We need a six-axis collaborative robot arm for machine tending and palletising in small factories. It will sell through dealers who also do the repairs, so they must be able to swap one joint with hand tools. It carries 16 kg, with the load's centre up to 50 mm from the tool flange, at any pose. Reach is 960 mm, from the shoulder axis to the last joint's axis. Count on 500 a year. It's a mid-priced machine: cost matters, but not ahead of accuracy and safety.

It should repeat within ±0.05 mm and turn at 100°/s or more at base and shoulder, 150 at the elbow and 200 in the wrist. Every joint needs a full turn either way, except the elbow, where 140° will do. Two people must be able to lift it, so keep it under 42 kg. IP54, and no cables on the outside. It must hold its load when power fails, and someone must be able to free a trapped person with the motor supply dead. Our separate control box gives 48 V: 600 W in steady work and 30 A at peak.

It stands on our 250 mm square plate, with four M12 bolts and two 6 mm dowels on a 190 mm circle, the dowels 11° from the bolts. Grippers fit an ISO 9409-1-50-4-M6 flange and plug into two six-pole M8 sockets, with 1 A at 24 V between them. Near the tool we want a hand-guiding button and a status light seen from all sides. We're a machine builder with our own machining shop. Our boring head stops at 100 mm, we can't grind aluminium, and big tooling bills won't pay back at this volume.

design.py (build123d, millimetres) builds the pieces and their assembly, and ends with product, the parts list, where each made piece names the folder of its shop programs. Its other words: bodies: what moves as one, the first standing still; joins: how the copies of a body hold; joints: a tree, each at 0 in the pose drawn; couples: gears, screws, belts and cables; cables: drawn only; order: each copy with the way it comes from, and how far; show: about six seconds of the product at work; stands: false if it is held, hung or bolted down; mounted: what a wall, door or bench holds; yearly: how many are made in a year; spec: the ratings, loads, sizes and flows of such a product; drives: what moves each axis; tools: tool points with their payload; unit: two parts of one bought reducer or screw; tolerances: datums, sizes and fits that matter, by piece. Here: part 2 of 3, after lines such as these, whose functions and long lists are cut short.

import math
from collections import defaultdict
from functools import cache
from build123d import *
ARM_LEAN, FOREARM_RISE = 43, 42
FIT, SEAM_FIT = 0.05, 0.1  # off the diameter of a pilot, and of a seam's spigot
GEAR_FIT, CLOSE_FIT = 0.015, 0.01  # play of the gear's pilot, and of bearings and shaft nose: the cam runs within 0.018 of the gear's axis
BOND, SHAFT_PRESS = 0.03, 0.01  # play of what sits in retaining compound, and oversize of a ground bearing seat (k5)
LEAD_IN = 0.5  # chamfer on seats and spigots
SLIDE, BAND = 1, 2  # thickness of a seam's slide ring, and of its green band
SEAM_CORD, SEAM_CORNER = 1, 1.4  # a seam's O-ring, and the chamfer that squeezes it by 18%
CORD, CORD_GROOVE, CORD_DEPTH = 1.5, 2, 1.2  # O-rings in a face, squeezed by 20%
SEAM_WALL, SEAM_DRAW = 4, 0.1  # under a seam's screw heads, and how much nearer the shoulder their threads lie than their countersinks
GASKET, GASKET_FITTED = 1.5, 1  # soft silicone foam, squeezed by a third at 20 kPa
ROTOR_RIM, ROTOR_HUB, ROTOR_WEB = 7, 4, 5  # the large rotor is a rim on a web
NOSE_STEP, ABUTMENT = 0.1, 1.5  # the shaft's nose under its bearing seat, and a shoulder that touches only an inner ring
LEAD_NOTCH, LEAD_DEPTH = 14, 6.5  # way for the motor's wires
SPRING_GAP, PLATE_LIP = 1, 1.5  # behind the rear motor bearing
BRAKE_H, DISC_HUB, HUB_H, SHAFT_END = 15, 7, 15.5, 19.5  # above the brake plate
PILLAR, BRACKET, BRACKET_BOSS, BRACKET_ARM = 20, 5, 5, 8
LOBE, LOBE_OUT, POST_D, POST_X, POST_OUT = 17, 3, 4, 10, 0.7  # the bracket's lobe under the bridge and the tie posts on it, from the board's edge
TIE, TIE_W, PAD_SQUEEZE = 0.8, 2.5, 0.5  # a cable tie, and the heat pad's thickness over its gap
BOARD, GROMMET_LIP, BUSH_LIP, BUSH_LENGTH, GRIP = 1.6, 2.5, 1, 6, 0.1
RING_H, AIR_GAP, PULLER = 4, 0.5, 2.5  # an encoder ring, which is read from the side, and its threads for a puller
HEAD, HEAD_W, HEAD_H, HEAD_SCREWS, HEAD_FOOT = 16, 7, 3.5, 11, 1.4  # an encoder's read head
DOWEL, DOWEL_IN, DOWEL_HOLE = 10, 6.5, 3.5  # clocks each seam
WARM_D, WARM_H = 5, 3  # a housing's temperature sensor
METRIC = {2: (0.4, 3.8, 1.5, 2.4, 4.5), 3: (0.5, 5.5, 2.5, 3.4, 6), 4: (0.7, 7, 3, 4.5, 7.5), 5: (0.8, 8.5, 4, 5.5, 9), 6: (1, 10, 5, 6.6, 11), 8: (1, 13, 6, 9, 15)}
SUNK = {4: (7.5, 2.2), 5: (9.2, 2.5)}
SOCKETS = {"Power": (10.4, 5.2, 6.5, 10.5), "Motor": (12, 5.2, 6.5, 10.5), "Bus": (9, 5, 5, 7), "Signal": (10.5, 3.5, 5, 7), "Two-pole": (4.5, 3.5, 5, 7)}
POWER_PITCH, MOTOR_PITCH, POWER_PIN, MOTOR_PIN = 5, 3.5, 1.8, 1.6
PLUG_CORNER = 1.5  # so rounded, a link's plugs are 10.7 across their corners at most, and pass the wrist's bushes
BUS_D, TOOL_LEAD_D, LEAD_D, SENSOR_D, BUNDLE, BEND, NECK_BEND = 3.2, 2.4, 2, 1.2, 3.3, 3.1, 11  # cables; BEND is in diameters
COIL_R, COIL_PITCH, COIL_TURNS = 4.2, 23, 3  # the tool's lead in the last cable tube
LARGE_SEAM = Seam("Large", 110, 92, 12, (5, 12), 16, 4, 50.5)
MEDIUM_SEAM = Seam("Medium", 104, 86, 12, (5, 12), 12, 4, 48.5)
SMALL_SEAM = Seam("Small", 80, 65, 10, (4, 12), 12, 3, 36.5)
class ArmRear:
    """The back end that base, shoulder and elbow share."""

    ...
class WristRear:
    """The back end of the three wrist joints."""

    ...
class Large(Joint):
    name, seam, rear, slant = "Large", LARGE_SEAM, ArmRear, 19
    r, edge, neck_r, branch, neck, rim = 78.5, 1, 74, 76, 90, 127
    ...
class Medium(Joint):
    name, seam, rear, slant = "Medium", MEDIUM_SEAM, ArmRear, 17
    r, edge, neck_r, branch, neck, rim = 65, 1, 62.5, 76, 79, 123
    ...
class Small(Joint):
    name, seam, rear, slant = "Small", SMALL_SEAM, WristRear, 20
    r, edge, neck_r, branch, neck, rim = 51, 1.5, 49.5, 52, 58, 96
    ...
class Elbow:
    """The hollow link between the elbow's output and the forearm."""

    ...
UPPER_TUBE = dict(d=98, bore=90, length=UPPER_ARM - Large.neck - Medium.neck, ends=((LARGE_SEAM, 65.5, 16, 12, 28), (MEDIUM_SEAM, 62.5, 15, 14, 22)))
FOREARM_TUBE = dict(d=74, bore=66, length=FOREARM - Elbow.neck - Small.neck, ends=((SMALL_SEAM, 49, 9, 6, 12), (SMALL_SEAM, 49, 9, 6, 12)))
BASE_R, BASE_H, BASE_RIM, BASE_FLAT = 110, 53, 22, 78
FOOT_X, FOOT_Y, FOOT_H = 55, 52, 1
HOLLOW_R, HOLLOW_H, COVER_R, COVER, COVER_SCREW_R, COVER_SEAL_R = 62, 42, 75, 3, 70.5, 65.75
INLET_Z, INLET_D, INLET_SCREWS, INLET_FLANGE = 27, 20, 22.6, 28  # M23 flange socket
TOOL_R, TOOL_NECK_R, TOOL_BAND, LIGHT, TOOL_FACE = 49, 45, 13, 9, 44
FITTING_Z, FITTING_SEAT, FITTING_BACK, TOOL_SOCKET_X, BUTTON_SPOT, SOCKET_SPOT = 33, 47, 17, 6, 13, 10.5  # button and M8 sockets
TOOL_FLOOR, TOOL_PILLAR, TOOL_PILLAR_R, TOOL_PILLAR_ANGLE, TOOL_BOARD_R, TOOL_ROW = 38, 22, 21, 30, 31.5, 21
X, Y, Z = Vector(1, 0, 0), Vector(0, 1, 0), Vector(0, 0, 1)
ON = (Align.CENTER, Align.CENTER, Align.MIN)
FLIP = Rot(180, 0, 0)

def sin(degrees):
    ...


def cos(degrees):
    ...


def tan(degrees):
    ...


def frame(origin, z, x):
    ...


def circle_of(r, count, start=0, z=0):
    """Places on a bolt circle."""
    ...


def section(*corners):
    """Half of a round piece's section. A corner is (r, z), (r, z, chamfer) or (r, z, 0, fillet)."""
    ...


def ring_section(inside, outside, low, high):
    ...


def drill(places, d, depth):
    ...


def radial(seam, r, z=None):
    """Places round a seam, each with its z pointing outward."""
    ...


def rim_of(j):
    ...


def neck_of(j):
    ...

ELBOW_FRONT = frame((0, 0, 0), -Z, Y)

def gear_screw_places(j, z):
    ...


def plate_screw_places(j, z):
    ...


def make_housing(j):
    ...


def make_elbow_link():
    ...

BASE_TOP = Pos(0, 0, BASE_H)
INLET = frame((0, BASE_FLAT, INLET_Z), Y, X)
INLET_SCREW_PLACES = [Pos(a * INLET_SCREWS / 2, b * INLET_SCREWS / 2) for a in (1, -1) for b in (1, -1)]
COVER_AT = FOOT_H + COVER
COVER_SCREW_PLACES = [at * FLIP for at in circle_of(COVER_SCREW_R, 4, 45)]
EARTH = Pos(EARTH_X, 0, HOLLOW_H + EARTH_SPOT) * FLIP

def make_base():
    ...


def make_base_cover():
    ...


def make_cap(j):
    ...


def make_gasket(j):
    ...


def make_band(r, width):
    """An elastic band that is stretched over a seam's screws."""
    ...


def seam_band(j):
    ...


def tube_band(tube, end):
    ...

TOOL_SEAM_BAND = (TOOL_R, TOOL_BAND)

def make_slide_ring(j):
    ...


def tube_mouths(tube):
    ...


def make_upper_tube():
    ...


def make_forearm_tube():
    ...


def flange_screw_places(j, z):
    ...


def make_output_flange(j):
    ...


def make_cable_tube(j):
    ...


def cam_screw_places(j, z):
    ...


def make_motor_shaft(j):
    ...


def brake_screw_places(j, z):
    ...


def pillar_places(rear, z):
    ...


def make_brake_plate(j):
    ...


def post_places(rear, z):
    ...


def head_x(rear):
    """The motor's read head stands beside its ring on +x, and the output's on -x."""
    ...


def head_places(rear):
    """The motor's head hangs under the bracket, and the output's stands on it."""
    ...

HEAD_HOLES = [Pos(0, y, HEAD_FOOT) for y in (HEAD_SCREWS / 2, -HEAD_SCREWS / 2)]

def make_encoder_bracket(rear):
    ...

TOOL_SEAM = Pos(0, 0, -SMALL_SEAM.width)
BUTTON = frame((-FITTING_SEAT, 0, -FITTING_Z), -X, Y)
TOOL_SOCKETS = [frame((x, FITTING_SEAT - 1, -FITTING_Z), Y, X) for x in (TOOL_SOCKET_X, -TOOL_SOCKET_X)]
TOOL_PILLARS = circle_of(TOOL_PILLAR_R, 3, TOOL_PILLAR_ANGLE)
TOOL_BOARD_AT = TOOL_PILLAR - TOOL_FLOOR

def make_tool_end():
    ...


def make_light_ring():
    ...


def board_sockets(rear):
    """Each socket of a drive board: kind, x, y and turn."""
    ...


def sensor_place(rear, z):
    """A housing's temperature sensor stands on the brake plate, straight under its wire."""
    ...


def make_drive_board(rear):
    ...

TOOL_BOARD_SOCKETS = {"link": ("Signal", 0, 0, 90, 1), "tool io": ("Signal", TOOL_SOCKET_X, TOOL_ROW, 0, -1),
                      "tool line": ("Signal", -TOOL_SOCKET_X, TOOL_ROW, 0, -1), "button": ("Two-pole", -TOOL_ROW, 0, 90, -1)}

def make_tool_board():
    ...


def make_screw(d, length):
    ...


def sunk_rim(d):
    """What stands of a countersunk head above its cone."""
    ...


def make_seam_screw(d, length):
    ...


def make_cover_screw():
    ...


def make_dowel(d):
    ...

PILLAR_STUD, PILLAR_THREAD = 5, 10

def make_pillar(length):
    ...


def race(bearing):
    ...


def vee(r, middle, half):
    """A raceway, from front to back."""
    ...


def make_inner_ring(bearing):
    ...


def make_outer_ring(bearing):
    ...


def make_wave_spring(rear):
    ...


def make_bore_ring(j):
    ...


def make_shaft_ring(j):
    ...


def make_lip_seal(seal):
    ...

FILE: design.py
def gear_seal_r(j):
    return j.gear_screw_r - j.gear_screw[0] - 1.25


def seam_seal_r(seam):
    return seam.r + SEAM_CORD / 2


@cache
def make_o_ring(r, cord):
    with BuildPart() as part:
        Torus(r, cord / 2)
    return part.part


def grommet_r(rear):
    return rear.board_hole / 2 + 2


@cache
def make_grommet(rear):
    """It is slit to its three holes, opens round the laid wires and grips them when it is pressed into the board."""
    shank, r, top = rear.board_hole / 2 + GRIP, grommet_r(rear), BOARD + GROMMET_LIP
    with BuildPart() as part:
        revolve(section((0, -0.4), (shank, -0.4, 0.3), (shank, BOARD), (r, BOARD), (r, top, 0, 1), (0, top)), Axis.Z)
        drill([Pos(-BUNDLE, 0, top), Pos(0, 0, top)], rear.power_d, top + 1)
        drill([Pos(BUNDLE, 0, top)], BUS_D, top + 1)
        with Locations((-BUNDLE, 0, top)):
            Box(2 * r, 0.2, top + 1, align=(Align.MIN, Align.CENTER, Align.MAX), mode=Mode.SUBTRACT)
    return part.part


def bush(rear, bore, press):
    seat, r = rear.tube_bore / 2 + press, rear.tube_bore / 2 + 3
    with BuildPart() as part:
        revolve(section((bore / 2, -BUSH_LIP, 0, 0.8), (r, -BUSH_LIP), (r, 0), (seat, 0), (seat, BUSH_LENGTH, 0.2), (bore / 2, BUSH_LENGTH)), Axis.Z)
    return part.part


@cache
def make_cable_bush(rear):
    return bush(rear, rear.bush_bore, 0.02)


@cache
def make_tool_grommet():
    return bush(WristRear, TOOL_LEAD_D, GRIP)


TIE_REACH = ArmRear.lane - ArmRear.board_flat - POST_OUT
TIES = {"Power tie": (ArmRear.power_d / 2, ArmRear.power_d), "Bus tie": (0, BUS_D)}


@cache
def make_tie(name):
    """Drawn tight round its post, at the origin, and the wires beside it."""
    apart, d = TIES[name]
    with BuildPart() as part:
        for more, mode in ((TIE, Mode.ADD), (0, Mode.SUBTRACT)):
            with BuildSketch():
                Circle(POST_D / 2 + more)
                with Locations((0, TIE_REACH)):
                    SlotOverall(2 * apart + d + 0.1 + 2 * more, d + 2 * more)
                Polygon((POST_D / 2 + more, 0), (apart + d / 2 + more, TIE_REACH), (-apart - d / 2 - more, TIE_REACH), (-POST_D / 2 - more, 0), align=None)
            extrude(amount=TIE_W, mode=mode)
        with Locations((POST_D / 2 + TIE / 2, 0)):
            Box(3.5, 3.5, 4, align=(Align.MIN, Align.CENTER, Align.MIN))
    return part.part


@cache
def make_heat_pad(rear):
    with BuildPart() as part:
        Box(*rear.pad[:2], BRACKET_BOSS + PAD_SQUEEZE)
    return part.part


def roller_r(j):
    return j.spline_d / 2 + 1.5


@cache
def make_flexspline(j):
    """The hat: a thin toothed tube, its diaphragm, and the brim that is screwed down."""
    r, mouth, web, groove, half = j.flex_d / 2, j.gear_at + 1, j.web_at, gear_seal_r(j), CORD_GROOVE / 2
    with BuildPart() as part:
        revolve(section((r, mouth), (r + 1, mouth), (r + 1, j.cam_end), (r + 0.6, j.cam_end + 1), (r + 0.6, web - 1.6), (groove - 2, web - 1.6), (groove - 2, web - j.brim),
                        ((j.gear_d - GEAR_FIT) / 2, web - j.brim), ((j.gear_d - GEAR_FIT) / 2, web), (groove + half, web), (groove + half, web - CORD_DEPTH), (groove - half, web - CORD_DEPTH),
                        (groove - half, web), (groove - 2, web), (groove - 2, web - 1), (r, web - 1)), Axis.Z)
        drill(gear_screw_places(j, web), METRIC[j.gear_screw[0]][3], j.brim)
    return part.part


@cache
def make_circular_spline(j):
    inside, outside = j.flex_d / 2 + 1.1, j.spline_d / 2 - FIT / 2
    with BuildPart() as part:
        revolve(section((inside, j.gear_at), (outside, j.gear_at, 0.3), (outside, j.cam_end), (inside, j.cam_end)), Axis.Z)
        drill(flange_screw_places(j, j.gear_at), METRIC[j.flange_screw[0]][3], j.spline_h)
    return part.part


def cam_seat(j):
    return j.cam_end - j.cam_screw[1] + 2 * j.cam_screw[0]


@cache
def make_wave_generator(j):
    """The cam, with a ground collar for the inner seal in front and a pilot for the shaft behind."""
    r, bore, front, nose = j.flex_d / 2 - 0.1, j.rear.shaft_bore / 2, j.gear_at + 1.5, j.front_bearing[1] / 2 - NOSE_STEP + CLOSE_FIT / 2
    collar, collar_at = j.rear.inner_seal[0] / 2, j.gear_at - j.rear.inner_seal[2] + 0.5
    with BuildPart() as part:
        revolve(section((bore, cam_seat(j)), (j.dish_r, cam_seat(j)), (j.dish_r, collar_at), (collar, collar_at, LEAD_IN), (collar, front),
                        (r - 4, front), (r - 4, front + 1), (r - 1.5, front + 1), (r - 1.5, front), (r, front), (r, j.cam_end),
                        (nose + 3, j.cam_end), (nose + 3, j.cam_end + 2), (nose, j.cam_end + 2, 0.3), (nose, j.cam_end), (bore, j.cam_end)), Axis.Z)
        drill(cam_screw_places(j, front), METRIC[j.cam_screw[0]][3], j.cam_end - front)
    return part.part


def output_thread(j):
    return j.flange_screw[0] + j.flange_screw[1] - j.cam_end + 2


def raceway(j, gap):
    """The vee in which the crossed rollers run, from front to back."""
    return vee(roller_r(j) + gap, (j.cam_end + j.web_at - j.brim) / 2 + 2, 1.5)


@cache
def make_output_inner_ring(j):
    inside, back = j.flex_d / 2 + 2, j.web_at - j.brim - 0.5
    with BuildPart() as part:
        revolve(section((inside, j.cam_end), (roller_r(j), j.cam_end), *raceway(j, 0), (roller_r(j), back), (inside, back)), Axis.Z)
        drill(flange_screw_places(j, j.cam_end), j.flange_screw[0], output_thread(j))
    return part.part


@cache
def make_output_outer_ring(j):
    inside, outside, front, back = roller_r(j) + 0.05, (j.gear_d - GEAR_FIT) / 2, j.cam_end + 1, j.web_at - j.brim
    with BuildPart() as part:
        revolve(section((inside, front), *raceway(j, 0.05), (inside, back), (outside, back), (outside, front, 0.3)), Axis.Z)
        drill(gear_screw_places(j, back), METRIC[j.gear_screw[0]][3], back - front)
    return part.part


def winding_r(j):
    return j.motor_d / 2 - 3.5


@cache
def make_stator(j):
    inside, coils = j.rotor_d / 2 + 0.5, 24 if j is Large else 12
    first, last = inside + 1.5, winding_r(j)
    with BuildPart() as part:
        revolve(ring_section(inside, (j.motor_d + j.shrink) / 2, j.stack_at, j.stack_at + j.stack), Axis.Z)
        with BuildSketch(Plane.XY.offset(j.stack_at - j.winding)):
            with PolarLocations((first + last) / 2, coils, 90):
                RectangleRounded(last - first, 1.8 * first * tan(180 / coils), 2)
        extrude(amount=j.stack + 2 * j.winding)
    return part.part


@cache
def make_rotor(j):
    with BuildPart() as part:
        with BuildSketch(Plane.XY.offset(j.stack_at - 0.5)):
            Circle(j.rotor_d / 2)
            Circle((j.front_bearing[1] + FIT) / 2, mode=Mode.SUBTRACT)
            with PolarLocations(j.rotor_d / 2, 20 if j is Large else 14):
                Rectangle(5, 1, mode=Mode.SUBTRACT)
        extrude(amount=j.stack + 1)
        if j is Large:
            hub, rim, middle = j.front_bearing[1] / 2 + ROTOR_HUB, j.rotor_d / 2 - ROTOR_RIM, j.stack_at + j.stack / 2
            for side in (1, -1):
                revolve(ring_section(hub, rim, *sorted((middle + side * ROTOR_WEB / 2, middle + side * j.stack))), Axis.Z, mode=Mode.SUBTRACT)
    return part.part


@cache
def make_brake(j):
    """Pressure plate, three spacers, armature and coil."""
    r, inside = j.brake_d / 2, j.rear.hub_d / 2 + 4
    with BuildPart() as part:
        revolve(section((inside, 0), (r, 0), (r, 1.5), (inside, 1.5)), Axis.Z)
        revolve(section((inside, 4.4), (r, 4.4), (r, BRAKE_H, 0.2), (inside, BRAKE_H)), Axis.Z)
        with Locations(*brake_screw_places(j, 1.5)):
            Cylinder(2.7, 2.9, align=ON)
        drill(brake_screw_places(j, BRAKE_H), METRIC[3][3], BRAKE_H)
    return part.part


@cache
def make_brake_disc(j):
    r, hub = j.brake_d / 2 - 6.5, j.rear.hub_d / 2 + 3
    with BuildPart() as part:
        revolve(section((0, 1.7), (r, 1.7), (r, 4.2), (hub, 4.2), (hub, DISC_HUB), (0, DISC_HUB)), Axis.Z)
        with BuildSketch():
            Circle((j.rear.hub_d + FIT) / 2)
            Rectangle(j.rear.hub_flats + FIT, 2 * hub, mode=Mode.INTERSECT)
        extrude(amount=DISC_HUB, mode=Mode.SUBTRACT)
    return part.part


def puller_places(seat, d):
    return circle_of((seat + d) / 4 - 0.4, 2, 90, RING_H)


def encoder_ring(seat, d, foot):
    """A steel hub with the magnetic track on its rim; it stands on its foot."""
    bore = (seat + BOND) / 2
    with BuildPart() as part:
        revolve(section((bore, 0), (foot, 0), (foot, 0.4), (d / 2, 0.4), (d / 2, RING_H), (bore, RING_H)), Axis.Z)
        drill(puller_places(seat, d), PULLER, RING_H)
    return part.part


@cache
def make_motor_ring(rear):
    return encoder_ring(rear.ring_seat, rear.motor_ring_d, rear.hub_d / 2)


@cache
def make_output_ring(rear):
    return encoder_ring(rear.tube_bearing[1], rear.output_ring_d, race(rear.tube_bearing))


@cache
def make_read_head():
    """It reads with its -x face."""
    with BuildPart() as part:
        with BuildSketch():
            RectangleRounded(HEAD_W, HEAD, 1)
        extrude(amount=HEAD_H)
        drill(HEAD_HOLES, METRIC[2][3], HEAD_FOOT)
        drill([Pos(0, 0, HEAD_H - HEAD_FOOT) * at for at in HEAD_HOLES], METRIC[2][4] - 0.3, HEAD_H - HEAD_FOOT)
    return part.part


@cache
def make_housing_sensor():
    with BuildPart() as part:
        Cylinder(WARM_D / 2, WARM_H, align=ON)
    return part.part


def plug_outline(kind, play):
    """A plug's nose; one cut corner keys it."""
    length, width = SOCKETS[kind][:2]
    with BuildSketch() as outline:
        Rectangle(length - 1.4 + play, width - 1.4 + play)
        chamfer(outline.vertices().sort_by_distance((length, width, 0))[0], 0.7)
    return Pos(0, 0, 1.5) * outline.face()


@cache
def make_socket(kind):
    length, width, height, _ = SOCKETS[kind]
    with BuildPart() as part:
        Box(length, width, height, align=ON)
        extrude(plug_outline(kind, 0), height, mode=Mode.SUBTRACT)
    return part.part


@cache
def make_plug(kind):
    length, width, height, top = SOCKETS[kind]
    with BuildPart() as part:
        extrude(plug_outline(kind, 0.04), height - 1.5)
        with BuildSketch(Plane.XY.offset(height)):
            RectangleRounded(length, width, PLUG_CORNER)
        extrude(amount=top - height)
    return part.part


INLET_BACK = 22


@cache
def make_inlet():
    with BuildPart() as part:
        with BuildSketch():
            RectangleRounded(INLET_FLANGE, INLET_FLANGE, 3)
        extrude(amount=3)
        revolve(section((0, -INLET_BACK), (INLET_D / 2 - 0.1, -INLET_BACK, 0.5), (INLET_D / 2 - 0.1, 3), (10.5, 3), (10.5, 9), (11.5, 9), (11.5, 20, 0.5), (9.5, 20), (9.5, 10), (0, 10)), Axis.Z)
        with Locations(*circle_of(6.5, 12, 0, 10)):
            Cylinder(0.8, 7, align=ON)
        drill([Pos(0, 0, 3) * at for at in INLET_SCREW_PLACES], 3.2, 3)
    return part.part


@cache
def make_earth_lug():
    with BuildPart() as part:
        with BuildSketch():
            Circle(3.5)
            Rectangle(12, 3, align=(Align.MIN, Align.CENTER))
            Circle(1.6, mode=Mode.SUBTRACT)
        extrude(amount=0.8)
        with Locations((10, 0, 0)):
            Box(5, 3.5, 3.5, align=ON)
    return part.part


@cache
def make_button():
    with BuildPart() as part:
        revolve(section((0, -FITTING_BACK), (4, -FITTING_BACK, 0.5), (4, 0), (6, 0), (6, 4, 0.5), (4.8, 4), (4.8, 6.5, 0, 1.2), (0, 6.5)), Axis.Z)
    return part.part


@cache
def make_tool_socket():
    with BuildPart() as part:
        revolve(section((0, 1 - FITTING_BACK), (4, 1 - FITTING_BACK, 0.5), (4, 0), (5, 0), (5, 3, 0.3), (4, 3), (4, 8.5, 0.4), (3, 8.5), (3, 6), (0, 6)), Axis.Z)
        drill(circle_of(1.8, 6, 0, 6), 0.7, 3)
    return part.part


# ---------------------------------------------------------------- the arm in its pose

UP = Vector(-sin(ARM_LEAN), 0, cos(ARM_LEAN))
FORWARD = Vector(cos(FOREARM_RISE), 0, sin(FOREARM_RISE))
LINKS = ["base", "shoulder", "upper arm", "forearm", "wrist 1", "wrist 2", "tool"]


def way(at, local=Z):
    """A direction of that place, in the product's frame."""
    return (at * Pos(local)).position - at.position


class Module:
    """One joint: its size, the housing's place, the output's place, and the bodies that carry them."""

    def __init__(self, number, size, output, neck_way):
        self.name, self.size, self.output = f"J{number}", size, output
        self.axis = way(output)
        self.at = frame(output.position, self.axis, neck_way.cross(self.axis))
        self.neck = self.at * neck_of(size)
        self.before, self.after, self.rotor = LINKS[number - 1], LINKS[number], f"J{number} rotor"
        # the first two housings ride on their own output
        self.case, self.flange = (self.after, self.before) if number < 3 else (self.before, self.after)
        # the bus comes from the base's side, and always enters at the board's first port
        ports = (size.rear.bus_in, size.rear.bus_out)
        self.bus = dict(zip(("bore", "neck") if number < 3 else ("neck", "bore"), ports))


def on_spigot(number, size, at, neck_way):
    """A joint whose output flange sits on the spigot at that place."""
    return Module(number, size, at * Pos(0, 0, size.seam.width), neck_way)


def on_neck(number, size, mouth, next_way):
    """A joint whose neck sits in the mouth at that place."""
    at = mouth * neck_of(size).inverse()
    return Module(number, size, frame(at.position, way(at), next_way), way(at, Y))


def seam_of(module):
    return module.output * Pos(0, 0, -module.size.seam.width)


J1 = on_spigot(1, Large, BASE_TOP, Y)
J2 = on_spigot(2, Large, J1.neck, UP)
J3 = on_neck(3, Medium, J2.neck * tube_mouths(UPPER_TUBE)[1], FORWARD)
ELBOW_AT = seam_of(J3) * ELBOW_FRONT.inverse()
ELBOW_NECK = ELBOW_AT * neck_of(Elbow)
J4 = on_neck(4, Small, ELBOW_NECK * tube_mouths(FOREARM_TUBE)[1], -Z)
J5 = on_neck(5, Small, seam_of(J4), -X)
J6 = on_neck(6, Small, seam_of(J5), Y)
MODULES = [J1, J2, J3, J4, J5, J6]
TOOL_BOARD = J6.output * Pos(0, 0, TOOL_BOARD_AT)
CAP_NAMES = ["Base joint cap", "Shoulder cap", "Elbow joint cap", "Wrist cap", "Wrist cap", "Wrist cap"]

places, joins, order = defaultdict(list), [], []
bodies = {name: [] for name in LINKS + [m.rotor for m in MODULES]}
drive_parts = {}


def fit(piece, body, *ats):
    """Gives the piece a copy at each place, on that body; returns the copies' names."""
    names = [f"{piece}-{len(places[piece]) + k + 1}" for k in range(len(ats))]
    places[piece] += ats
    bodies[body] += names
    return names


def put(copies, side=None, travel=150):
    return {"put": copies, "from": side, "travel": travel} if side else {"put": copies}


def group(name, steps, side, travel=200):
    return [{"group": name, "steps": steps}, put(["@" + name], side, travel)]


def join(copies, other, how):
    joins.extend([copy, other[0], how] for copy in copies)
    return copies


def screw_name(screw):
    return f"Screw M{screw[0]}x{screw[1]}"


def seam_screw_name(seam):
    return "Seam screw M{}x{}".format(*seam.screw)


def screws(screw, body, at, pattern):
    ats = [at * p for p in pattern]
    return put(fit(screw_name(screw), body, *ats), way(ats[0]), screw[1] + 20)


def bearing_rings(bearing, at, inner_body, outer_body):
    return fit(f"Bearing {bearing[0]} inner ring", inner_body, at), fit(f"Bearing {bearing[0]} outer ring", outer_body, at)


def dress_spigot(seam, body, at, holder):
    """The dowel in its end, and the O-ring at its foot."""
    pin = fit(f"Dowel {seam.dowel_d}x{DOWEL}", body, at * Pos(seam.dowel_r, 0, seam.length - DOWEL_IN))
    return put(join(pin, holder, "press") + fit(f"{seam.name} seam O-ring", body, at * Pos(0, 0, 0.45 * SEAM_CORD)), way(at), 20)


def close_seam(seam, body, at, band, seat, overhang=0):
    """The radial screws of the seam at that place, and the band that is stretched over them."""
    ats = [at * p for p in radial(seam, seam.seat_r + SEAM_DRAW / 2, seam.thread_at)]
    steps = [put(fit(seam_screw_name(seam), body, place), way(place), seam.screw[1] + 20) for place in ats]
    # The band is closed: it is slipped on before the seam is joined, and rolled over the screws last
    return steps + [{"put": join(fit(band, body, at * Pos(0, 0, -overhang)), seat, "press"), "in_place": "opened"}]


def socket_place(board, x, y, turn, side=1):
    return board * Pos(x, y, BOARD if side > 0 else 0) * Rot(0, 0, turn) * (Pos() if side > 0 else FLIP)


def tube_mouth(m):
    return m.output * Pos(0, 0, m.size.seam.depth - m.size.seam.width)


def build_joint(m):
    """Fits all that one housing holds; keeps the steps, the housing, the output flange and more in drive_parts."""
    j, rear, at, back, front = m.size, m.size.rear, m.at, m.axis, -m.axis
    level = lambda z: at * Pos(0, 0, z)
    own = lambda part, body, place=at: fit(f"{j.name} {part}", body, place)
    shared = lambda part, body, place: fit(f"{rear.name} {part}", body, place)

    housing, shaft, rotor, stator = own("housing", m.case), own("motor shaft", m.rotor), own("rotor", m.rotor), own("stator", m.case)
    front_inner, front_outer = bearing_rings(j.front_bearing, level(j.front_bearing_at), m.rotor, m.case)
    rear_inner, rear_outer = bearing_rings(rear.bearing, level(j.rear_bearing_at), m.rotor, m.case)
    brake_plate = own("brake plate", m.case)
    # "glue" is retaining compound: permanent on rotor and cable tube, and of the kind that a puller parts on the encoder rings
    join(front_inner + rear_inner, shaft, "press")
    # The stator is shrunk into the housing at 130 C, and stays tight when the joint is 60 K warm. Two retaining rings hold the shaft against the cam's thrust.
    steps = [put(housing), put(join(stator, housing, "press"), back), put(front_inner + front_outer, front), put(own("bore ring", m.case, level(j.front_bearing_at)), front),
             *group(f"{m.name} rotor set", [put(shaft), put(join(rotor, shaft, "glue"), back), put(rear_inner + rear_outer, back)], back),
             put(own("shaft ring", m.rotor, level(j.front_bearing_at)), front),
             put(shared("wave spring", m.case, level(j.brake_at - PLATE_LIP - SPRING_GAP)), back), put(brake_plate, back),
             screws(j.plate_screw, m.case, at, plate_screw_places(j, j.brake_at))]

    cam, flexspline, spline = own("wave generator", m.rotor), own("flexspline", m.case), own("circular spline", m.flange, m.output)
    gear = cam + flexspline + own("output bearing outer ring", m.case) + own("output bearing inner ring", m.flange, m.output) + spline
    flange, tube = own("output flange", m.flange, m.output), own("cable tube", m.flange, m.output)
    inner_seal = join(shared("inner seal", m.flange, m.output * Pos(0, 0, j.gear_at - rear.inner_seal[2])), flange, "press")
    output = [put(flange), put(inner_seal, back, 30), put(join(tube, flange, "glue"), back)]
    if m is not J6:
        output.append(put(join(shared("cable bush", m.flange, tube_mouth(m)), tube, "press"), front, 30))
    steps += [put(own("gear O-ring", m.case, level(j.web_at - CORD_DEPTH / 2)), front), put(gear, front),
              screws(j.gear_screw, m.case, at, [p * FLIP for p in gear_screw_places(j, j.cam_end + 1)]), screws(j.cam_screw, m.rotor, at, cam_screw_places(j, cam_seat(j))),
              put(join(own("lip seal", m.case, level(0.5)), housing, "press"), front),
              *group(f"{m.name} output", output, front),
              screws(j.flange_screw, m.flange, m.output, flange_screw_places(j, j.flange_screw[0])), put(own("slide ring", m.flange, m.output * Pos(0, 0, -SLIDE)), front)]

    plate, bracket_at, board_at = level(j.brake_at), level(j.bracket_at), level(j.board_at)
    bracket, board = shared("encoder bracket", m.case, bracket_at), shared("drive board", m.case, board_at)
    tube_inner, tube_outer = bearing_rings(rear.tube_bearing, level(j.tube_bearing_at), m.flange, m.case)
    encoder_set = [put(bracket)]
    for head_at in (bracket_at * p for p in head_places(rear)):
        encoder_set += [put(fit("Encoder read head", m.case, head_at), way(head_at), 30), screws((2, 5), m.case, head_at, HEAD_HOLES)]
    sockets = [fit(f"{kind} socket", m.case, socket_place(board_at, *spot))[0] for kind, *spot in board_sockets(rear).values()]
    steps += [put(own("brake", m.case, plate) + own("brake disc", m.rotor, plate), back), screws((3, 20), m.case, at, brake_screw_places(j, j.brake_at + BRAKE_H)),
              put(join(shared("motor encoder ring", m.rotor, level(j.brake_at + HUB_H)), shaft, "glue"), back),
              put(join(fit("Housing sensor", m.case, at * sensor_place(rear, j.brake_at)), brake_plate, "glue"), back),
              put(fit("Pillar", m.case, *[at * p for p in pillar_places(rear, j.brake_at)]), back), *group(f"{m.name} encoder set", encoder_set, back),
              put(tube_inner + tube_outer, back), put(join(shared("output encoder ring", m.flange, level(j.bracket_at + BRACKET)), tube, "glue"), back),
              put(join(shared("heat pad", m.case, bracket_at * Pos(0, rear.pad[2], BRACKET + (BRACKET_BOSS + PAD_SQUEEZE) / 2)), bracket, "glue"), back),
              *group(f"{m.name} board", [put(board), put(join(sockets, board, "solder"), back)], back),
              screws((3, 20), m.case, board_at, pillar_places(rear, BOARD)), dress_spigot(j.seam, m.case, m.neck, housing)]
    drive_parts[m.name] = dict(steps=steps, housing=housing, flange=flange, tube=tube, bracket=bracket, board=board, sockets=sockets, motor=stator + rotor,
                               mesh=cam + (flexspline if m.case == m.after else spline))


def close_joint(m, cap):
    """Grommet, plugs, ties, gasket and cap."""
    j, parts, rim = m.size, drive_parts[m.name], m.at * rim_of(m.size)
    board_at = m.at * Pos(0, 0, j.board_at)
    grommet = join(fit(f"{j.rear.name} grommet", m.case, board_at), parts["board"], "press")
    plugs = [join(fit(f"{kind} plug", m.case, socket_place(board_at, *spot)), [socket], "press")[0] for (name, (kind, *spot)), socket in zip(board_sockets(j.rear).items(), parts["sockets"])
             if (m, name) != (J6, "bore power")]  # the motor rail ends at the last joint
    ties = [join(fit(name, m.case, m.at * post), parts["bracket"], "tie")[0] for name, post in zip(TIES, post_places(j.rear, j.bracket_at + BRACKET))]
    return [put(grommet, m.axis, 20), put(plugs, m.axis, 30), {"put": ties, "in_place": "tied"}, *close_cap(j, m.case, rim, cap, parts["housing"])]


def close_cap(j, body, rim, cap, housing):
    gasket = fit(f"{j.name} gasket", body, rim * Pos(0, 0, (GASKET_FITTED - GASKET) / 2))
    lid = join(fit(cap, body, rim * Pos(0, 0, GASKET_FITTED)), housing, "snap")
    return group(lid[0] + " set", [put(lid), put(gasket, -way(rim), 20)], way(rim), 80)


def build_base():
    base = fit("Base", "base", Pos())
    return [put(base), put(fit("Base socket", "base", INLET), Y, 40), screws((3, 8), "base", INLET * Pos(0, 0, 3), INLET_SCREW_PLACES),
            put(fit("Earth lug", "base", EARTH), -Z, 60), screws((3, 6), "base", EARTH, [Pos(0, 0, 0.8)]),
            put(fit("Cover O-ring", "base", Pos(0, 0, COVER_AT + CORD_DEPTH / 2)), -Z, 20), put(fit("Base cover", "base", Pos(0, 0, FOOT_H)), -Z, 20),
            put(fit("Cover screw", "base", *[Pos(0, 0, FOOT_H) * p for p in COVER_SCREW_PLACES]), -Z, 20), dress_spigot(LARGE_SEAM, "base", BASE_TOP, base)]


def build_tool():
    at, back = J6.output, J6.axis
    end, board = fit("Tool end", "tool", at), fit("Tool board", "tool", TOOL_BOARD)
    board_steps = [put(board)]
    for kind, *spot in TOOL_BOARD_SOCKETS.values():
        place = socket_place(TOOL_BOARD, *spot)
        socket = join(fit(f"{kind} socket", "tool", place), board, "solder")
        board_steps += [put(socket, way(place), 20), put(join(fit(f"{kind} plug", "tool", place), socket, "press"), way(place), 20)]
    # The light ring is bedded in clear polyurethane, which seals the windows behind it
    return [put(end), put(fit("Teach button", "tool", at * BUTTON), way(at * BUTTON), 30), put(fit("Tool socket", "tool", *[at * p for p in TOOL_SOCKETS]), way(at, Y), 30),
            put(fit("Tool pillar", "tool", *[at * Pos(0, 0, -TOOL_FLOOR) * p for p in TOOL_PILLARS]), back, 50), *group("tool board set", board_steps, back, 50),
            screws((3, 6), "tool", TOOL_BOARD * Pos(0, 0, BOARD), TOOL_PILLARS), put(join(fit("Light ring", "tool", at), end, "glue"), back, 40), dress_spigot(SMALL_SEAM, "tool", at * TOOL_SEAM, end)]


def mount(m, side):
    return group(m.name, drive_parts[m.name]["steps"], side, 30)


def close_output(m, band=None, overhang=0):
    return close_seam(m.size.seam, m.flange, seam_of(m), band or f"{m.size.name} seam ring", drive_parts[m.name]["flange"], overhang)


for module in MODULES:
    build_joint(module)
upper_tube, forearm_tube = fit("Upper tube", "upper arm", J2.neck), fit("Forearm tube", "forearm", ELBOW_NECK)
elbow_link = fit("Elbow link", "forearm", ELBOW_AT)
order += group("foot", build_base(), None)
order += mount(J1, Z) + close_output(J1)
order += mount(J2, Y) + close_output(J2)
order += [put(upper_tube, UP, 30)] + close_seam(LARGE_SEAM, "upper arm", J2.neck, "Shoulder tube ring", upper_tube)
order += mount(J3, UP) + close_seam(MEDIUM_SEAM, "upper arm", J3.neck, "Elbow tube ring", upper_tube)
order += group("elbow", [put(elbow_link), dress_spigot(MEDIUM_SEAM, "forearm", seam_of(J3), elbow_link), dress_spigot(SMALL_SEAM, "forearm", ELBOW_NECK, elbow_link)], -Y, 30) + close_output(J3)
order += [put(forearm_tube, FORWARD, 30)] + close_seam(SMALL_SEAM, "forearm", ELBOW_NECK, "Small seam ring", forearm_tube)
order += mount(J4, FORWARD) + close_seam(SMALL_SEAM, "forearm", J4.neck, "Small seam ring", forearm_tube)
order += mount(J5, Y) + close_output(J4)
order += mount(J6, Z) + close_output(J5)
order += [put(join(fit("Tool grommet", "tool", tube_mouth(J6)), drive_parts["J6"]["tube"], "press"), X, 30)]
order += group("tool end", build_tool(), X, 30) + close_output(J6, "Tool seam ring", TOOL_BAND + SLIDE - SMALL_SEAM.width)
for module, cap_name in zip(MODULES, CAP_NAMES):
    order += close_joint(module, cap_name)
order += close_cap(Elbow, "forearm", ELBOW_AT * rim_of(Elbow), "Elbow cover", elbow_link)


# ---------------------------------------------------------------- wiring

def point(body, at, spot, heading):
    return [body, (at * Pos(*spot)).position, way(at, Vector(heading))]


def backward(points):
    return [[body, spot, -heading] for body, spot, heading in reversed(points)]


def arch(body, at, start, stop, height, d):
    """Up from one place, across and down at another."""
    a, b, bend = Vector(*start, height), Vector(*stop, height), BEND * d
    across, half = (b - a).normalized(), (b - a).length / 2
    tops = [a + (Z + across) * bend, b + (Z - across) * bend] if half > bend + 0.4 else [a + (Z + across) * half]
    return [point(body, at, a, Z), *[point(body, at, top, across) for top in tops], point(body, at, b, -Z)]


def plug_top(j, name):
    kind, x, y, _ = board_sockets(j.rear)[name]
    return x, y, j.board_at + BOARD + SOCKETS[kind][3]


# The three strands of a link: kind, place on its plug, and place in the bundle
STRANDS = (("power", -POWER_PITCH / 2, -BUNDLE), ("power", POWER_PITCH / 2, 0), ("bus", 0, BUNDLE))


def strand_plug(m, strand, end):
    """Top of the plug from which a strand leaves for the bore or the neck, and the strand's diameter."""
    name, pin, _ = strand
    x, y, z = plug_top(m.size, m.bus[end] if name == "bus" else f"{end} {name}")
    return (x + pin, y), z, BUS_D if name == "bus" else m.size.rear.power_d


def twisted(body, a, b, axis_a, axis_b):
    """Halfway from a to b, where the bundle has turned half as far about its middle."""
    heading, out_a, out_b = (axis_b - axis_a).normalized(), a[1] - axis_a, b[1] - axis_b
    out = out_a + out_b if (out_a + out_b).length > 0.1 else heading.cross(out_a)
    return [body, (axis_a + axis_b) / 2 + (out.normalized() * out_a.length if out_a.length > 0.1 else Vector()), heading]


def through_bore(m, strand, across):
    """From a board's plug through the grommet and down the cable tube to the output flange, where the bundle lies along across."""
    j, lane, (start, z, d) = m.size, strand[2], strand_plug(m, strand, "bore")
    points = arch(m.case, m.at, start, (lane, 0), z, d) + [point(m.case, m.at, (lane, 0, j.board_at - 1), -Z)]
    mouth = [m.flange, m.at.position + across * lane, -m.axis]
    return points + [twisted(m.flange, points[-1], mouth, (m.at * Pos(0, 0, j.board_at - 1)).position, m.at.position), mouth]


def past_board(m, start, x, z, d):
    """From a plug over the board's edge and down past the bracket."""
    j = m.size
    return arch(m.case, m.at, start, (x, j.rear.lane), z, d) + [point(m.case, m.at, (x, j.rear.lane, j.bracket_at + 1), -Z)]


def through_neck(m, strand):
    """From a board's plug through a tie and out through the neck."""
    j, (name, pin, lane), (start, z, d) = m.size, strand, strand_plug(m, strand, "neck")
    x, down = POST_X if name == "bus" else math.copysign(TIES["Power tie"][0], pin) - POST_X, j.plate_r + 7.5
    return past_board(m, start, x, z, d) + [point(m.case, m.at, (x, down, j.branch + NECK_BEND), -Z), point(m.case, m.at, (lane, down + NECK_BEND + 4, j.branch), Y)]


def to_tool_board():
    """From the last board through its grommet, in a coil that takes the joint's turns, and through the tool's grommet."""
    j, (start, z, _), steps = J6.size, strand_plug(J6, STRANDS[2], "bore"), 4 * COIL_TURNS
    top, coil = (j.board_at + BUSH_LENGTH + COIL_TURNS * COIL_PITCH) / 2, []
    for k in range(steps + 1):
        coil.append(point(J6.case if k < steps / 2 else J6.flange, J6.at * Rot(0, 0, 90 * k), (COIL_R, 0, top - k * COIL_PITCH / 4), Vector(0, math.tau * COIL_R, -COIL_PITCH).normalized()))
    return [*arch(J6.case, J6.at, start, (0, 0), z, TOOL_LEAD_D), point(J6.case, J6.at, (0, 0, j.board_at), -Z), *coil,
            point("tool", J6.output, (0, 0, BUSH_LENGTH), -Z), point("tool", TOOL_BOARD, (0, 0, BOARD + SOCKETS["Signal"][3]), -Z)]


def link_ways(strand):
    lane, sweep = strand[2], 14
    inlet = [point("base", Pos(), (lane, BASE_FLAT - INLET_BACK, INLET_Z), -Y), point("base", Pos(), (lane, sweep, INLET_Z), -Y), point("base", Pos(), (lane, 0, INLET_Z + sweep), Z)]
    shoulder, elbow = through_neck(J2, strand), backward(through_neck(J3, strand))
    turn = [point("forearm", ELBOW_AT, (lane, 0, Elbow.branch - 2 * sweep), Z), point("forearm", ELBOW_AT, (lane, 2 * sweep, Elbow.branch), Y)]
    wrist = backward(through_neck(J4, strand))
    along = lambda body, a, b, at_a, at_b: twisted(body, a, b, a[1] - way(at_a, X) * lane, b[1] - way(at_b, X) * lane)
    return [inlet + backward(through_bore(J1, strand, X)),
            through_neck(J1, strand) + backward(through_bore(J2, strand, way(J1.at, X))),
            shoulder + [along("upper arm", shoulder[-1], elbow[0], J2.at, J3.at)] + elbow,
            through_bore(J3, strand, way(ELBOW_AT, X)) + turn + [along("forearm", turn[-1], wrist[0], ELBOW_AT, J4.at)] + wrist,
            through_bore(J4, strand, way(J5.at, X)) + backward(through_neck(J5, strand)),
            through_bore(J5, strand, way(J6.at, X)) + backward(through_neck(J6, strand))]


def motor_way(m, name, pin, x, d):
    """From a plug past the board's edge and through the housing's notch to the winding."""
    j, (plug_x, y, z) = m.size, plug_top(m.size, name)
    bend, down, out = 3.5 * j.rear.motor_d, j.plate_r + 3.5, j.ledge - 4
    return past_board(m, (plug_x + pin, y), x, z, d) + [point(m.case, m.at, (x, down, out + bend), -Z), point(m.case, m.at, (x, down - bend, out), -Y), point(m.case, m.at, (x, winding_r(j), out), -Y)]

def side_way(m, name, end_x, end_z):
    """From a plug at the board's side, round its edge to a read head or the brake."""
    j, bend = m.size, 3.5 * LEAD_D
    x, y, z = plug_top(j, name)
    side = math.copysign(1, x)
    down = side * max(abs(x) + 2 * bend, abs(end_x) + bend)
    points = arch(m.case, m.at, (x, y), (down, y), z, LEAD_D) + [point(m.case, m.at, (down, y, end_z + bend), -Z), point(m.case, m.at, (down - side * bend, y, end_z), -X * side)]
    return points + ([point(m.case, m.at, (end_x, y, end_z), -X * side)] if abs(down) - bend > abs(end_x) + 0.1 else [])


def sensor_way(m):
    """From a plug at the board's side straight down to the housing's temperature sensor."""
    x, y, z = plug_top(m.size, "housing")
    end = sensor_place(m.size.rear, m.size.brake_at + WARM_H).position
    return arch(m.case, m.at, (x, y), (end.X, y), z, SENSOR_D) + [point(m.case, m.at, end, -Z)]


def tool_way(name, fitting):
    _, x, y, *_ = TOOL_BOARD_SOCKETS[name]
    out, bend = way(fitting), 3.5 * LEAD_D
    return [point("tool", J6.output, (x, y, TOOL_BOARD_AT - SOCKETS["Signal"][3]), -Z), point("tool", J6.output, (x, y, bend - FITTING_Z), -Z),
            point("tool", J6.output, Vector(x, y, -FITTING_Z) + out * bend, out), point("tool", J6.output, Vector(x, y, -FITTING_Z) + out * (FITTING_SEAT - FITTING_BACK - TOOL_ROW), out)]


def cable(d, colour, points):
    return {"d": d, "finish": f"{colour} plastic", "through": points}


def wiring():
    cables = []
    for strand, colour in zip(STRANDS, ("red", "black", "white")):
        for k, points in enumerate(link_ways(strand)):
            cables.append(cable(BUS_D if strand[0] == "bus" else (ArmRear if k < 3 else WristRear).power_d, colour, points))
    cables.append(cable(TOOL_LEAD_D, "white", to_tool_board()))
    for m in MODULES:
        j, (motor_x, output_x) = m.size, head_x(m.size.rear)
        brake_y = board_sockets(j.rear)["brake"][2]
        cables += [cable(j.rear.motor_d, colour, motor_way(m, "motor", k * MOTOR_PITCH, k * MOTOR_PITCH, j.rear.motor_d)) for k, colour in ((-1, "blue"), (0, "yellow"), (1, "green"))]
        cables += [cable(SENSOR_D, "brown", motor_way(m, "winding", 0, LEAD_NOTCH / 2 - SENSOR_D, SENSOR_D)),
                   cable(LEAD_D, "grey", side_way(m, "motor encoder", motor_x + HEAD_W / 2, j.bracket_at - HEAD_H / 2)),
                   cable(LEAD_D, "grey", side_way(m, "output encoder", output_x - HEAD_W / 2, j.bracket_at + BRACKET + HEAD_H / 2)),
                   cable(LEAD_D, "orange", side_way(m, "brake", math.sqrt((j.brake_d / 2) ** 2 - brake_y ** 2), j.brake_at + 11)),
                   cable(SENSOR_D, "brown", sensor_way(m))]
    cables += [cable(LEAD_D, "grey", tool_way(name, fitting)) for name, fitting in (("tool io", TOOL_SOCKETS[0]), ("tool line", TOOL_SOCKETS[1]), ("button", BUTTON))]
    earth = [point("base", Pos(), (0, BASE_FLAT - INLET_BACK, INLET_Z - 6), -Y), point("base", Pos(), (-12, 20, INLET_Z + 4), (-1, -2, 1)), point("base", EARTH, (12.5, 0, 2), -X)]
    return cables + [cable(WristRear.power_d, "green", earth)]


# ---------------------------------------------------------------- pieces

GREY_PAINT, GREY, GREEN = "#b7bfcb paint", "#b7bfcb plastic", "#58a63c plastic"
BEARINGS = list(dict.fromkeys(b for j in (Large, Medium, Small) for b in (j.front_bearing, j.rear.bearing, j.rear.tube_bearing)))
# Masses in grams: the bearings' from the catalogue, the others estimated for units of these sizes
BEARING_GRAMS = {"6809": 40, "6808": 33, "6807": 29, "6806": 25, "6704": 6, "6702": 4}
GRAMS = {"wave generator": (400, 185, 95), "flexspline": (240, 135, 80), "circular spline": (430, 180, 100), "output bearing inner ring": (750, 370, 235),
         "output bearing outer ring": (940, 455, 255), "stator": (840, 680, 315), "rotor": (420, 145, 63), "brake": (400, 240, 165), "brake disc": (45, 30, 20), "lip seal": (22, 15, 9)}


def made(name, material, finish, folder=None):
    return {name: {"folder": folder or name.lower().replace(" ", "_"), "material": material, "finish": finish}}


def bought(name, what, material, finish, grams, **more):
    return {name: {"bought": what, "material": material, "finish": finish, "grams": grams, **more}}


def o_ring(name, r, cord):
    return {name: {"bought": f"ORING {2 * r - cord:g}x{cord:g}", "material": "rubber NBR"}}


def thread(d, at, depth, male=False):
    return {"male": male, "d": d, "pitch": METRIC[d][0], "from": at.position, "to": (at * Pos(0, 0, -depth)).position}


def joint_pieces(j, size, column):
    name, pieces = j.name, {}
    unit = lambda part, what, finish="steel", material="steel", **more: bought(f"{name} {part}", what, material, finish, GRAMS[part][column], **more)
    gear = f"strain wave reducer, hat type with crossed-roller output bearing, size {size}, {j.ratio}:1"
    motor = f"frameless servo motor {j.motor_d} x {j.stack}, 48 V, {j.motor_torque} Nm at {j.motor_amps} A, with winding thermistor"
    brake = f"spring-applied holding brake {j.brake_d} x {BRAKE_H}, 48 V 8 W, {j.brake_torque} Nm"
    for entry in (made(f"{name} housing", "aluminium A356", GREY_PAINT), made(f"{name} output flange", "aluminium 7075-T6", "aluminium"), made(f"{name} cable tube", "aluminium 6061-T6", "aluminium"),
                  made(f"{name} motor shaft", "alloy steel 42CrMo4", "steel"), made(f"{name} brake plate", "aluminium 6061-T6", "aluminium"), made(f"{name} slide ring", "PTFE", "#2b3a2b plastic"),
                  made(f"{name} seam ring", "silicone", GREEN), made(f"{name} gasket", "foam", "#d5dbe2 plastic"),
                  unit("wave generator", gear), unit("flexspline", gear), unit("circular spline", gear, "blackened steel"), unit("output bearing outer ring", gear),
                  unit("output bearing inner ring", gear, threads=[thread(j.flange_screw[0], at, output_thread(j)) for at in flange_screw_places(j, j.cam_end)]),
                  unit("stator", motor, "copper"), unit("rotor", motor), unit("brake", brake, "blackened steel"), unit("brake disc", brake, "#6b5a45 plastic"),
                  unit("lip seal", "thin-section rotary shaft seal {} x {} x {}, to order".format(*j.seal), "black rubber", "rubber NBR"),
                  bought(f"{name} bore ring", f"flat retaining ring without lugs for a bore of {j.front_bearing[2]}", "spring steel", "blackened steel", 3, flexible=True),
                  bought(f"{name} shaft ring", f"flat retaining ring without lugs for a shaft of {j.front_bearing[1]}", "spring steel", "blackened steel", 2, flexible=True),
                  o_ring(f"{name} gear O-ring", gear_seal_r(j), CORD), o_ring(f"{name} seam O-ring", seam_seal_r(j.seam), SEAM_CORD)):
        pieces |= entry
    return pieces


def all_pieces():
    pieces = joint_pieces(Large, 32, 0) | joint_pieces(Medium, 25, 1) | joint_pieces(Small, 20, 2)
    entries = [made("Base", "aluminium A356", GREY_PAINT), made("Base cover", "aluminium 5052-H32", "#30343a paint"), made("Elbow link", "aluminium A356", GREY_PAINT),
               made("Upper tube", "aluminium 6061-T6", "aluminium"), made("Forearm tube", "aluminium 6061-T6", "aluminium"), made("Tool end", "aluminium 6061-T6", "#2c2c2e aluminium"),
               made("Base joint cap", "PC-ABS", GREEN, "large_cap"), made("Shoulder cap", "PC-ABS", GREY, "large_cap"), made("Elbow joint cap", "PC-ABS", GREEN),
               made("Wrist cap", "PC-ABS", GREY), made("Elbow cover", "PC-ABS", GREY), made("Elbow gasket", "foam", "#d5dbe2 plastic"),
               made("Shoulder tube ring", "silicone", GREEN), made("Elbow tube ring", "silicone", GREEN), made("Tool seam ring", "silicone", GREEN),
               made("Light ring", "PC", "#10e0f0 plastic"), made("Tool board", "FR4", "green plastic"),
               bought("Encoder read head", "absolute magnetic encoder read head for radial rings, shielded, BiSS-C, 3.3 V 0.2 W", "aluminium", "#20503a plastic", 2),
               bought("Housing sensor", f"surface thermistor {WARM_D} x {WARM_H} in an aluminium can, with two leads", "aluminium", "aluminium", 0.2),
               bought("Tool grommet", f"slit strain-relief grommet for a cable of {TOOL_LEAD_D} in a tube of {WristRear.tube_bore} inside", "rubber NBR", "black rubber", 1),
               bought("Base socket", "M23 hybrid flange socket with gasket and strain relief, 3 power and 9 signal poles, 48 V 30 A, IP67", "brass", "nickel", 55), bought("Earth lug", "crimp ring terminal M3, 2.5 mm2", "copper", "tin", 1),
               bought("Teach button", "sealed push button M8 x 1, 24 V 0.1 A", "stainless steel 304", "#d8d8d8 plastic", 6, threads=[thread(8, Pos(), FITTING_BACK, True)]),
               bought("Tool socket", "M8 panel socket, 6 poles, 30 V 1.5 A, IP67", "brass", "blackened steel", 7, threads=[thread(8, Pos(), FITTING_BACK - 1, True)]),
               {"Cover screw": {"bought": "ISO10642 M3x8"}}, o_ring("Cover O-ring", COVER_SEAL_R, CORD)]
    for rear in (ArmRear, WristRear):
        entries += [made(f"{rear.name} encoder bracket", "aluminium 6061-T6", "aluminium"), made(f"{rear.name} drive board", "FR4", "green plastic"),
                    bought(f"{rear.name} wave spring", f"wave spring washer for bearing {rear.bearing[0]}, free height 2.5", "spring steel", "blackened steel", 1),
                    bought(f"{rear.name} inner seal", "rotary shaft seal G {} x {} x {}".format(*rear.inner_seal), "rubber NBR", "black rubber", 3),
                    bought(f"{rear.name} heat pad", "self-adhesive thermal gap pad {} x {} x {}, 5 W/mK".format(*rear.pad[:2], BRACKET_BOSS + PAD_SQUEEZE), "silicone", "#8a93a6 plastic", 7),
                    bought(f"{rear.name} grommet", f"slit strain-relief grommet for three cables, for a hole of {rear.board_hole} in {BOARD} sheet", "rubber NBR", "black rubber", 1),
                    bought(f"{rear.name} cable bush", f"flanged cable bush, bore {rear.bush_bore}, for a tube of {rear.tube_bore} inside", "PA6", "black plastic", 0.5)]
        for name, seat, d, bits, grams in (("motor", rear.ring_seat, rear.motor_ring_d, 17, 16), ("output", rear.tube_bearing[1], rear.output_ring_d, 19, 12)):
            entries.append(bought(f"{rear.name} {name} encoder ring", f"radial magnetic encoder ring {seat} x {d} x {RING_H}, {bits} bit, with two M{PULLER} threads for a puller", "steel", "#3a3430 plastic", grams))
    entries += [bought(name, f"cable tie {TIE_W} x 100", "PA6", "black plastic", 0.2, flexible=True) for name in TIES]
    for seam, grams in ((LARGE_SEAM, 2), (SMALL_SEAM, 1.2)):
        d, length = seam.screw
        entries.append(bought(seam_screw_name(seam), f"countersunk hexalobular screw DIN 965 M{d}x{length}, 10.9", "steel", "blackened steel", grams,
                              threads=[thread(d, Pos(0, 0, sunk_rim(d) - SUNK[d][1]), length - SUNK[d][1], True)]))
    for name, length, material, grams in (("Pillar", PILLAR, "aluminium", 1.3), ("Tool pillar", TOOL_PILLAR, "brass", 5)):
        entries.append(bought(name, f"hexagon spacer M3 x {length}, male and female", material, "nickel", grams, threads=[thread(3, Pos(), PILLAR_STUD, True), thread(3, Pos(0, 0, length), PILLAR_THREAD)]))
    for kind, rating, colour, grams in (("Power", "2 poles, 30 A", "#e0b020", 0.8), ("Motor", "3 poles, 30 A", "#e0b020", 1), ("Bus", "10 poles in two rows, 2 A", "#ece6d8", 0.4),
                                        ("Signal", "6 poles, 2 A", "#ece6d8", 0.3), ("Two-pole", "2 poles, 2 A", "#ece6d8", 0.1)):
        entries += [bought(f"{kind} socket", f"keyed board header, {rating}", "PA6", f"{colour} plastic", grams), bought(f"{kind} plug", f"keyed cable plug, {rating}", "PA6", f"{colour} plastic", grams)]
    for number, *sizes in BEARINGS:
        for ring, share in (("inner", 0.35), ("outer", 0.65)):
            name = f"Bearing {number} {ring} ring"
            seals = "2RS" if number in (j.front_bearing[0] for j in (Large, Medium, Small)) else "2RZ"  # rubbing seals keep the gear's grease from the motor
            entries.append(bought(name, "ball bearing {}-{}, {} x {} x {}".format(number, seals, *sizes), "steel", "steel", round(share * BEARING_GRAMS[number], 1))
                           if number in BEARING_GRAMS else {name: {"bought": f"BEARING {number}"}})
    entries += [{name: {"bought": {"Screw": "ISO4762 ", "Dowel": "ISO2338 "}[name[:5]] + name[6:]}} for name in places if name[:5] in ("Screw", "Dowel")]
    for entry in entries:
        pieces |= entry
    return pieces


def copies(name, shape):
    return [at * shape for at in places[name]]


if __name__ == "__main__":
    assembly = Compound(children=[
        *copies("Base", make_base()),  # Base
        *copies("Base cover", make_base_cover()),  # Base cover
        *copies("Cover O-ring", make_o_ring(COVER_SEAL_R, CORD)),  # Cover O-ring
        *copies("Upper tube", make_upper_tube()),  # Upper tube
        *copies("Elbow link", make_elbow_link()),  # Elbow link
        *copies("Forearm tube", make_forearm_tube()),  # Forearm tube
        *copies("Tool end", make_tool_end()),  # Tool end
        *copies("Light ring", make_light_ring()),  # Light ring
        *copies("Tool board", make_tool_board()),  # Tool board
        *copies("Base joint cap", make_cap(Large)),  # Base joint cap
        *copies("Shoulder cap", make_cap(Large)),  # Shoulder cap
        *copies("Elbow joint cap", make_cap(Medium)),  # Elbow joint cap
        *copies("Wrist cap", make_cap(Small)),  # Wrist cap
        *copies("Elbow cover", make_cap(Elbow)),  # Elbow cover
        *copies("Elbow gasket", make_gasket(Elbow)),  # Elbow gasket
        *copies("Shoulder tube ring", make_band(*tube_band(UPPER_TUBE, 0))),  # Shoulder tube ring
        *copies("Elbow tube ring", make_band(*tube_band(UPPER_TUBE, 1))),  # Elbow tube ring
        *copies("Tool seam ring", make_band(*TOOL_SEAM_BAND)),  # Tool seam ring
        *copies("Large housing", make_housing(Large)),  # Large housing
        *copies("Large gasket", make_gasket(Large)),  # Large gasket
        *copies("Large slide ring", make_slide_ring(Large)),  # Large slide ring
        *copies("Large output flange", make_output_flange(Large)),  # Large output flange
        *copies("Large cable tube", make_cable_tube(Large)),  # Large cable tube
        *copies("Large motor shaft", make_motor_shaft(Large)),  # Large motor shaft
        *copies("Large brake plate", make_brake_plate(Large)),  # Large brake plate
        *copies("Large lip seal", make_lip_seal(Large.seal)),  # Large lip seal
        *copies("Large bore ring", make_bore_ring(Large)),  # Large bore ring
        *copies("Large shaft ring", make_shaft_ring(Large)),  # Large shaft ring
        *copies("Large flexspline", make_flexspline(Large)),  # Large flexspline
        *copies("Large circular spline", make_circular_spline(Large)),  # Large circular spline
        *copies("Large wave generator", make_wave_generator(Large)),  # Large wave generator
        *copies("Large stator", make_stator(Large)),  # Large stator
        *copies("Large rotor", make_rotor(Large)),  # Large rotor
        *copies("Large brake", make_brake(Large)),  # Large brake
        *copies("Large brake disc", make_brake_disc(Large)),  # Large brake disc
        *copies("Large seam ring", make_band(*seam_band(Large))),  # Large seam ring
        *copies("Large output bearing inner ring", make_output_inner_ring(Large)),  # Large output bearing inner ring
        *copies("Large output bearing outer ring", make_output_outer_ring(Large)),  # Large output bearing outer ring
        *copies("Large gear O-ring", make_o_ring(gear_seal_r(Large), CORD)),  # Large gear O-ring
        *copies("Large seam O-ring", make_o_ring(seam_seal_r(LARGE_SEAM), SEAM_CORD)),  # Large seam O-ring
        *copies("Medium housing", make_housing(Medium)),  # Medium housing
        *copies("Medium gasket", make_gasket(Medium)),  # Medium gasket
        *copies("Medium slide ring", make_slide_ring(Medium)),  # Medium slide ring
        *copies("Medium output flange", make_output_flange(Medium)),  # Medium output flange
        *copies("Medium cable tube", make_cable_tube(Medium)),  # Medium cable tube
        *copies("Medium motor shaft", make_motor_shaft(Medium)),  # Medium motor shaft
        *copies("Medium brake plate", make_brake_plate(Medium)),  # Medium brake plate
        *copies("Medium lip seal", make_lip_seal(Medium.seal)),  # Medium lip seal
        *copies("Medium bore ring", make_bore_ring(Medium)),  # Medium bore ring
        *copies("Medium shaft ring", make_shaft_ring(Medium)),  # Medium shaft ring
        *copies("Medium flexspline", make_flexspline(Medium)),  # Medium flexspline
        *copies("Medium circular spline", make_circular_spline(Medium)),  # Medium circular spline
        *copies("Medium wave generator", make_wave_generator(Medium)),  # Medium wave generator
        *copies("Medium stator", make_stator(Medium)),  # Medium stator
        *copies("Medium rotor", make_rotor(Medium)),  # Medium rotor
        *copies("Medium brake", make_brake(Medium)),  # Medium brake
        *copies("Medium brake disc", make_brake_disc(Medium)),  # Medium brake disc
        *copies("Medium seam ring", make_band(*seam_band(Medium))),  # Medium seam ring
        *copies("Medium output bearing inner ring", make_output_inner_ring(Medium)),  # Medium output bearing inner ring
        *copies("Medium output bearing outer ring", make_output_outer_ring(Medium)),  # Medium output bearing outer ring
        *copies("Medium gear O-ring", make_o_ring(gear_seal_r(Medium), CORD)),  # Medium gear O-ring
        *copies("Medium seam O-ring", make_o_ring(seam_seal_r(MEDIUM_SEAM), SEAM_CORD)),  # Medium seam O-ring
        *copies("Small housing", make_housing(Small)),  # Small housing
        *copies("Small gasket", make_gasket(Small)),  # Small gasket
        *copies("Small slide ring", make_slide_ring(Small)),  # Small slide ring
        *copies("Small output flange", make_output_flange(Small)),  # Small output flange
        *copies("Small cable tube", make_cable_tube(Small)),  # Small cable tube
        *copies("Small motor shaft", make_motor_shaft(Small)),  # Small motor shaft
        *copies("Small brake plate", make_brake_plate(Small)),  # Small brake plate
        *copies("Small lip seal", make_lip_seal(Small.seal)),  # Small lip seal
        *copies("Small bore ring", make_bore_ring(Small)),  # Small bore ring
        *copies("Small shaft ring", make_shaft_ring(Small)),  # Small shaft ring
        *copies("Small flexspline", make_flexspline(Small)),  # Small flexspline
        *copies("Small circular spline", make_circular_spline(Small)),  # Small circular spline
        *copies("Small wave generator", make_wave_generator(Small)),  # Small wave generator
        *copies("Small stator", make_stator(Small)),  # Small stator
        *copies("Small rotor", make_rotor(Small)),  # Small rotor
        *copies("Small brake", make_brake(Small)),  # Small brake
        *copies("Small brake disc", make_brake_disc(Small)),  # Small brake disc
        *copies("Small seam ring", make_band(*seam_band(Small))),  # Small seam ring
        *copies("Small output bearing inner ring", make_output_inner_ring(Small)),  # Small output bearing inner ring
        *copies("Small output bearing outer ring", make_output_outer_ring(Small)),  # Small output bearing outer ring
        *copies("Small gear O-ring", make_o_ring(gear_seal_r(Small), CORD)),  # Small gear O-ring
        *copies("Small seam O-ring", make_o_ring(seam_seal_r(SMALL_SEAM), SEAM_CORD)),  # Small seam O-ring
        *copies("Arm encoder bracket", make_encoder_bracket(ArmRear)),  # Arm encoder bracket
        *copies("Arm drive board", make_drive_board(ArmRear)),  # Arm drive board
        *copies("Arm grommet", make_grommet(ArmRear)),  # Arm grommet
        *copies("Arm cable bush", make_cable_bush(ArmRear)),  # Arm cable bush
        *copies("Arm inner seal", make_lip_seal(ArmRear.inner_seal)),  # Arm inner seal
        *copies("Arm heat pad", make_heat_pad(ArmRear)),  # Arm heat pad
        *copies("Arm wave spring", make_wave_spring(ArmRear)),  # Arm wave spring
        *copies("Arm motor encoder ring", make_motor_ring(ArmRear)),  # Arm motor encoder ring
        *copies("Arm output encoder ring", make_output_ring(ArmRear)),  # Arm output encoder ring
        *copies("Wrist encoder bracket", make_encoder_bracket(WristRear)),  # Wrist encoder bracket
        *copies("Wrist drive board", make_drive_board(WristRear)),  # Wrist drive board
        *copies("Wrist grommet", make_grommet(WristRear)),  # Wrist grommet
        *copies("Wrist cable bush", make_cable_bush(WristRear)),  # Wrist cable bush
        *copies("Wrist inner seal", make_lip_seal(WristRear.inner_seal)),  # Wrist inner seal
        *copies("Wrist heat pad", make_heat_pad(WristRear)),  # Wrist heat pad
        *copies("Wrist wave spring", make_wave_spring(WristRear)),  # Wrist wave spring
        *copies("Wrist motor encoder ring", make_motor_ring(WristRear)),  # Wrist motor encoder ring
        *copies("Wrist output encoder ring", make_output_ring(WristRear)),  # Wrist output encoder ring
        *copies("Bearing 6809 inner ring", make_inner_ring(Large.front_bearing)),  # Bearing 6809 inner ring
        *copies("Bearing 6809 outer ring", make_outer_ring(Large.front_bearing)),  # Bearing 6809 outer ring
        *copies("Bearing 6808 inner ring", make_inner_ring(Medium.front_bearing)),  # Bearing 6808 inner ring
        *copies("Bearing 6808 outer ring", make_outer_ring(Medium.front_bearing)),  # Bearing 6808 outer ring
        *copies("Bearing 6806 inner ring", make_inner_ring(Small.front_bearing)),  # Bearing 6806 inner ring
        *copies("Bearing 6806 outer ring", make_outer_ring(Small.front_bearing)),  # Bearing 6806 outer ring
        *copies("Bearing 6807 inner ring", make_inner_ring(ArmRear.bearing)),  # Bearing 6807 inner ring
        *copies("Bearing 6807 outer ring", make_outer_ring(ArmRear.bearing)),  # Bearing 6807 outer ring
        *copies("Bearing 6805 inner ring", make_inner_ring(WristRear.bearing)),  # Bearing 6805 inner ring
        *copies("Bearing 6805 outer ring", make_outer_ring(WristRear.bearing)),  # Bearing 6805 outer ring
        *copies("Bearing 6704 inner ring", make_inner_ring(ArmRear.tube_bearing)),  # Bearing 6704 inner ring
        *copies("Bearing 6704 outer ring", make_outer_ring(ArmRear.tube_bearing)),  # Bearing 6704 outer ring
        *copies("Bearing 6702 inner ring", make_inner_ring(WristRear.tube_bearing)),  # Bearing 6702 inner ring
        *copies("Bearing 6702 outer ring", make_outer_ring(WristRear.tube_bearing)),  # Bearing 6702 outer ring
        *copies("Power socket", make_socket("Power")),  # Power socket
        *copies("Power plug", make_plug("Power")),  # Power plug
        *copies("Motor socket", make_socket("Motor")),  # Motor socket
        *copies("Motor plug", make_plug("Motor")),  # Motor plug
        *copies("Bus socket", make_socket("Bus")),  # Bus socket
        *copies("Bus plug", make_plug("Bus")),  # Bus plug
        *copies("Signal socket", make_socket("Signal")),  # Signal socket
        *copies("Signal plug", make_plug("Signal")),  # Signal plug
        *copies("Two-pole socket", make_socket("Two-pole")),  # Two-pole socket
        *copies("Two-pole plug", make_plug("Two-pole")),  # Two-pole plug
        *copies("Encoder read head", make_read_head()),  # Encoder read head
        *copies("Housing sensor", make_housing_sensor()),  # Housing sensor
        *copies("Tool grommet", make_tool_grommet()),  # Tool grommet
        *copies("Power tie", make_tie("Power tie")),  # Power tie
        *copies("Bus tie", make_tie("Bus tie")),  # Bus tie
        *copies("Pillar", make_pillar(PILLAR)),  # Pillar
        *copies("Tool pillar", make_pillar(TOOL_PILLAR)),  # Tool pillar
        *copies("Base socket", make_inlet()),  # Base socket
        *copies("Earth lug", make_earth_lug()),  # Earth lug
        *copies("Teach button", make_button()),  # Teach button
        *copies("Tool socket", make_tool_socket()),  # Tool socket
        *copies("Cover screw", make_cover_screw()),  # Cover screw
        *copies("Dowel 3x10", make_dowel(3)),  # Dowel 3x10
        *copies("Dowel 4x10", make_dowel(4)),  # Dowel 4x10
        *copies("Seam screw M4x12", make_seam_screw(4, 12)),  # Seam screw M4x12
        *copies("Seam screw M5x12", make_seam_screw(5, 12)),  # Seam screw M5x12
        *copies("Screw M2x5", make_screw(2, 5)),  # Screw M2x5
        *copies("Screw M3x6", make_screw(3, 6)),  # Screw M3x6
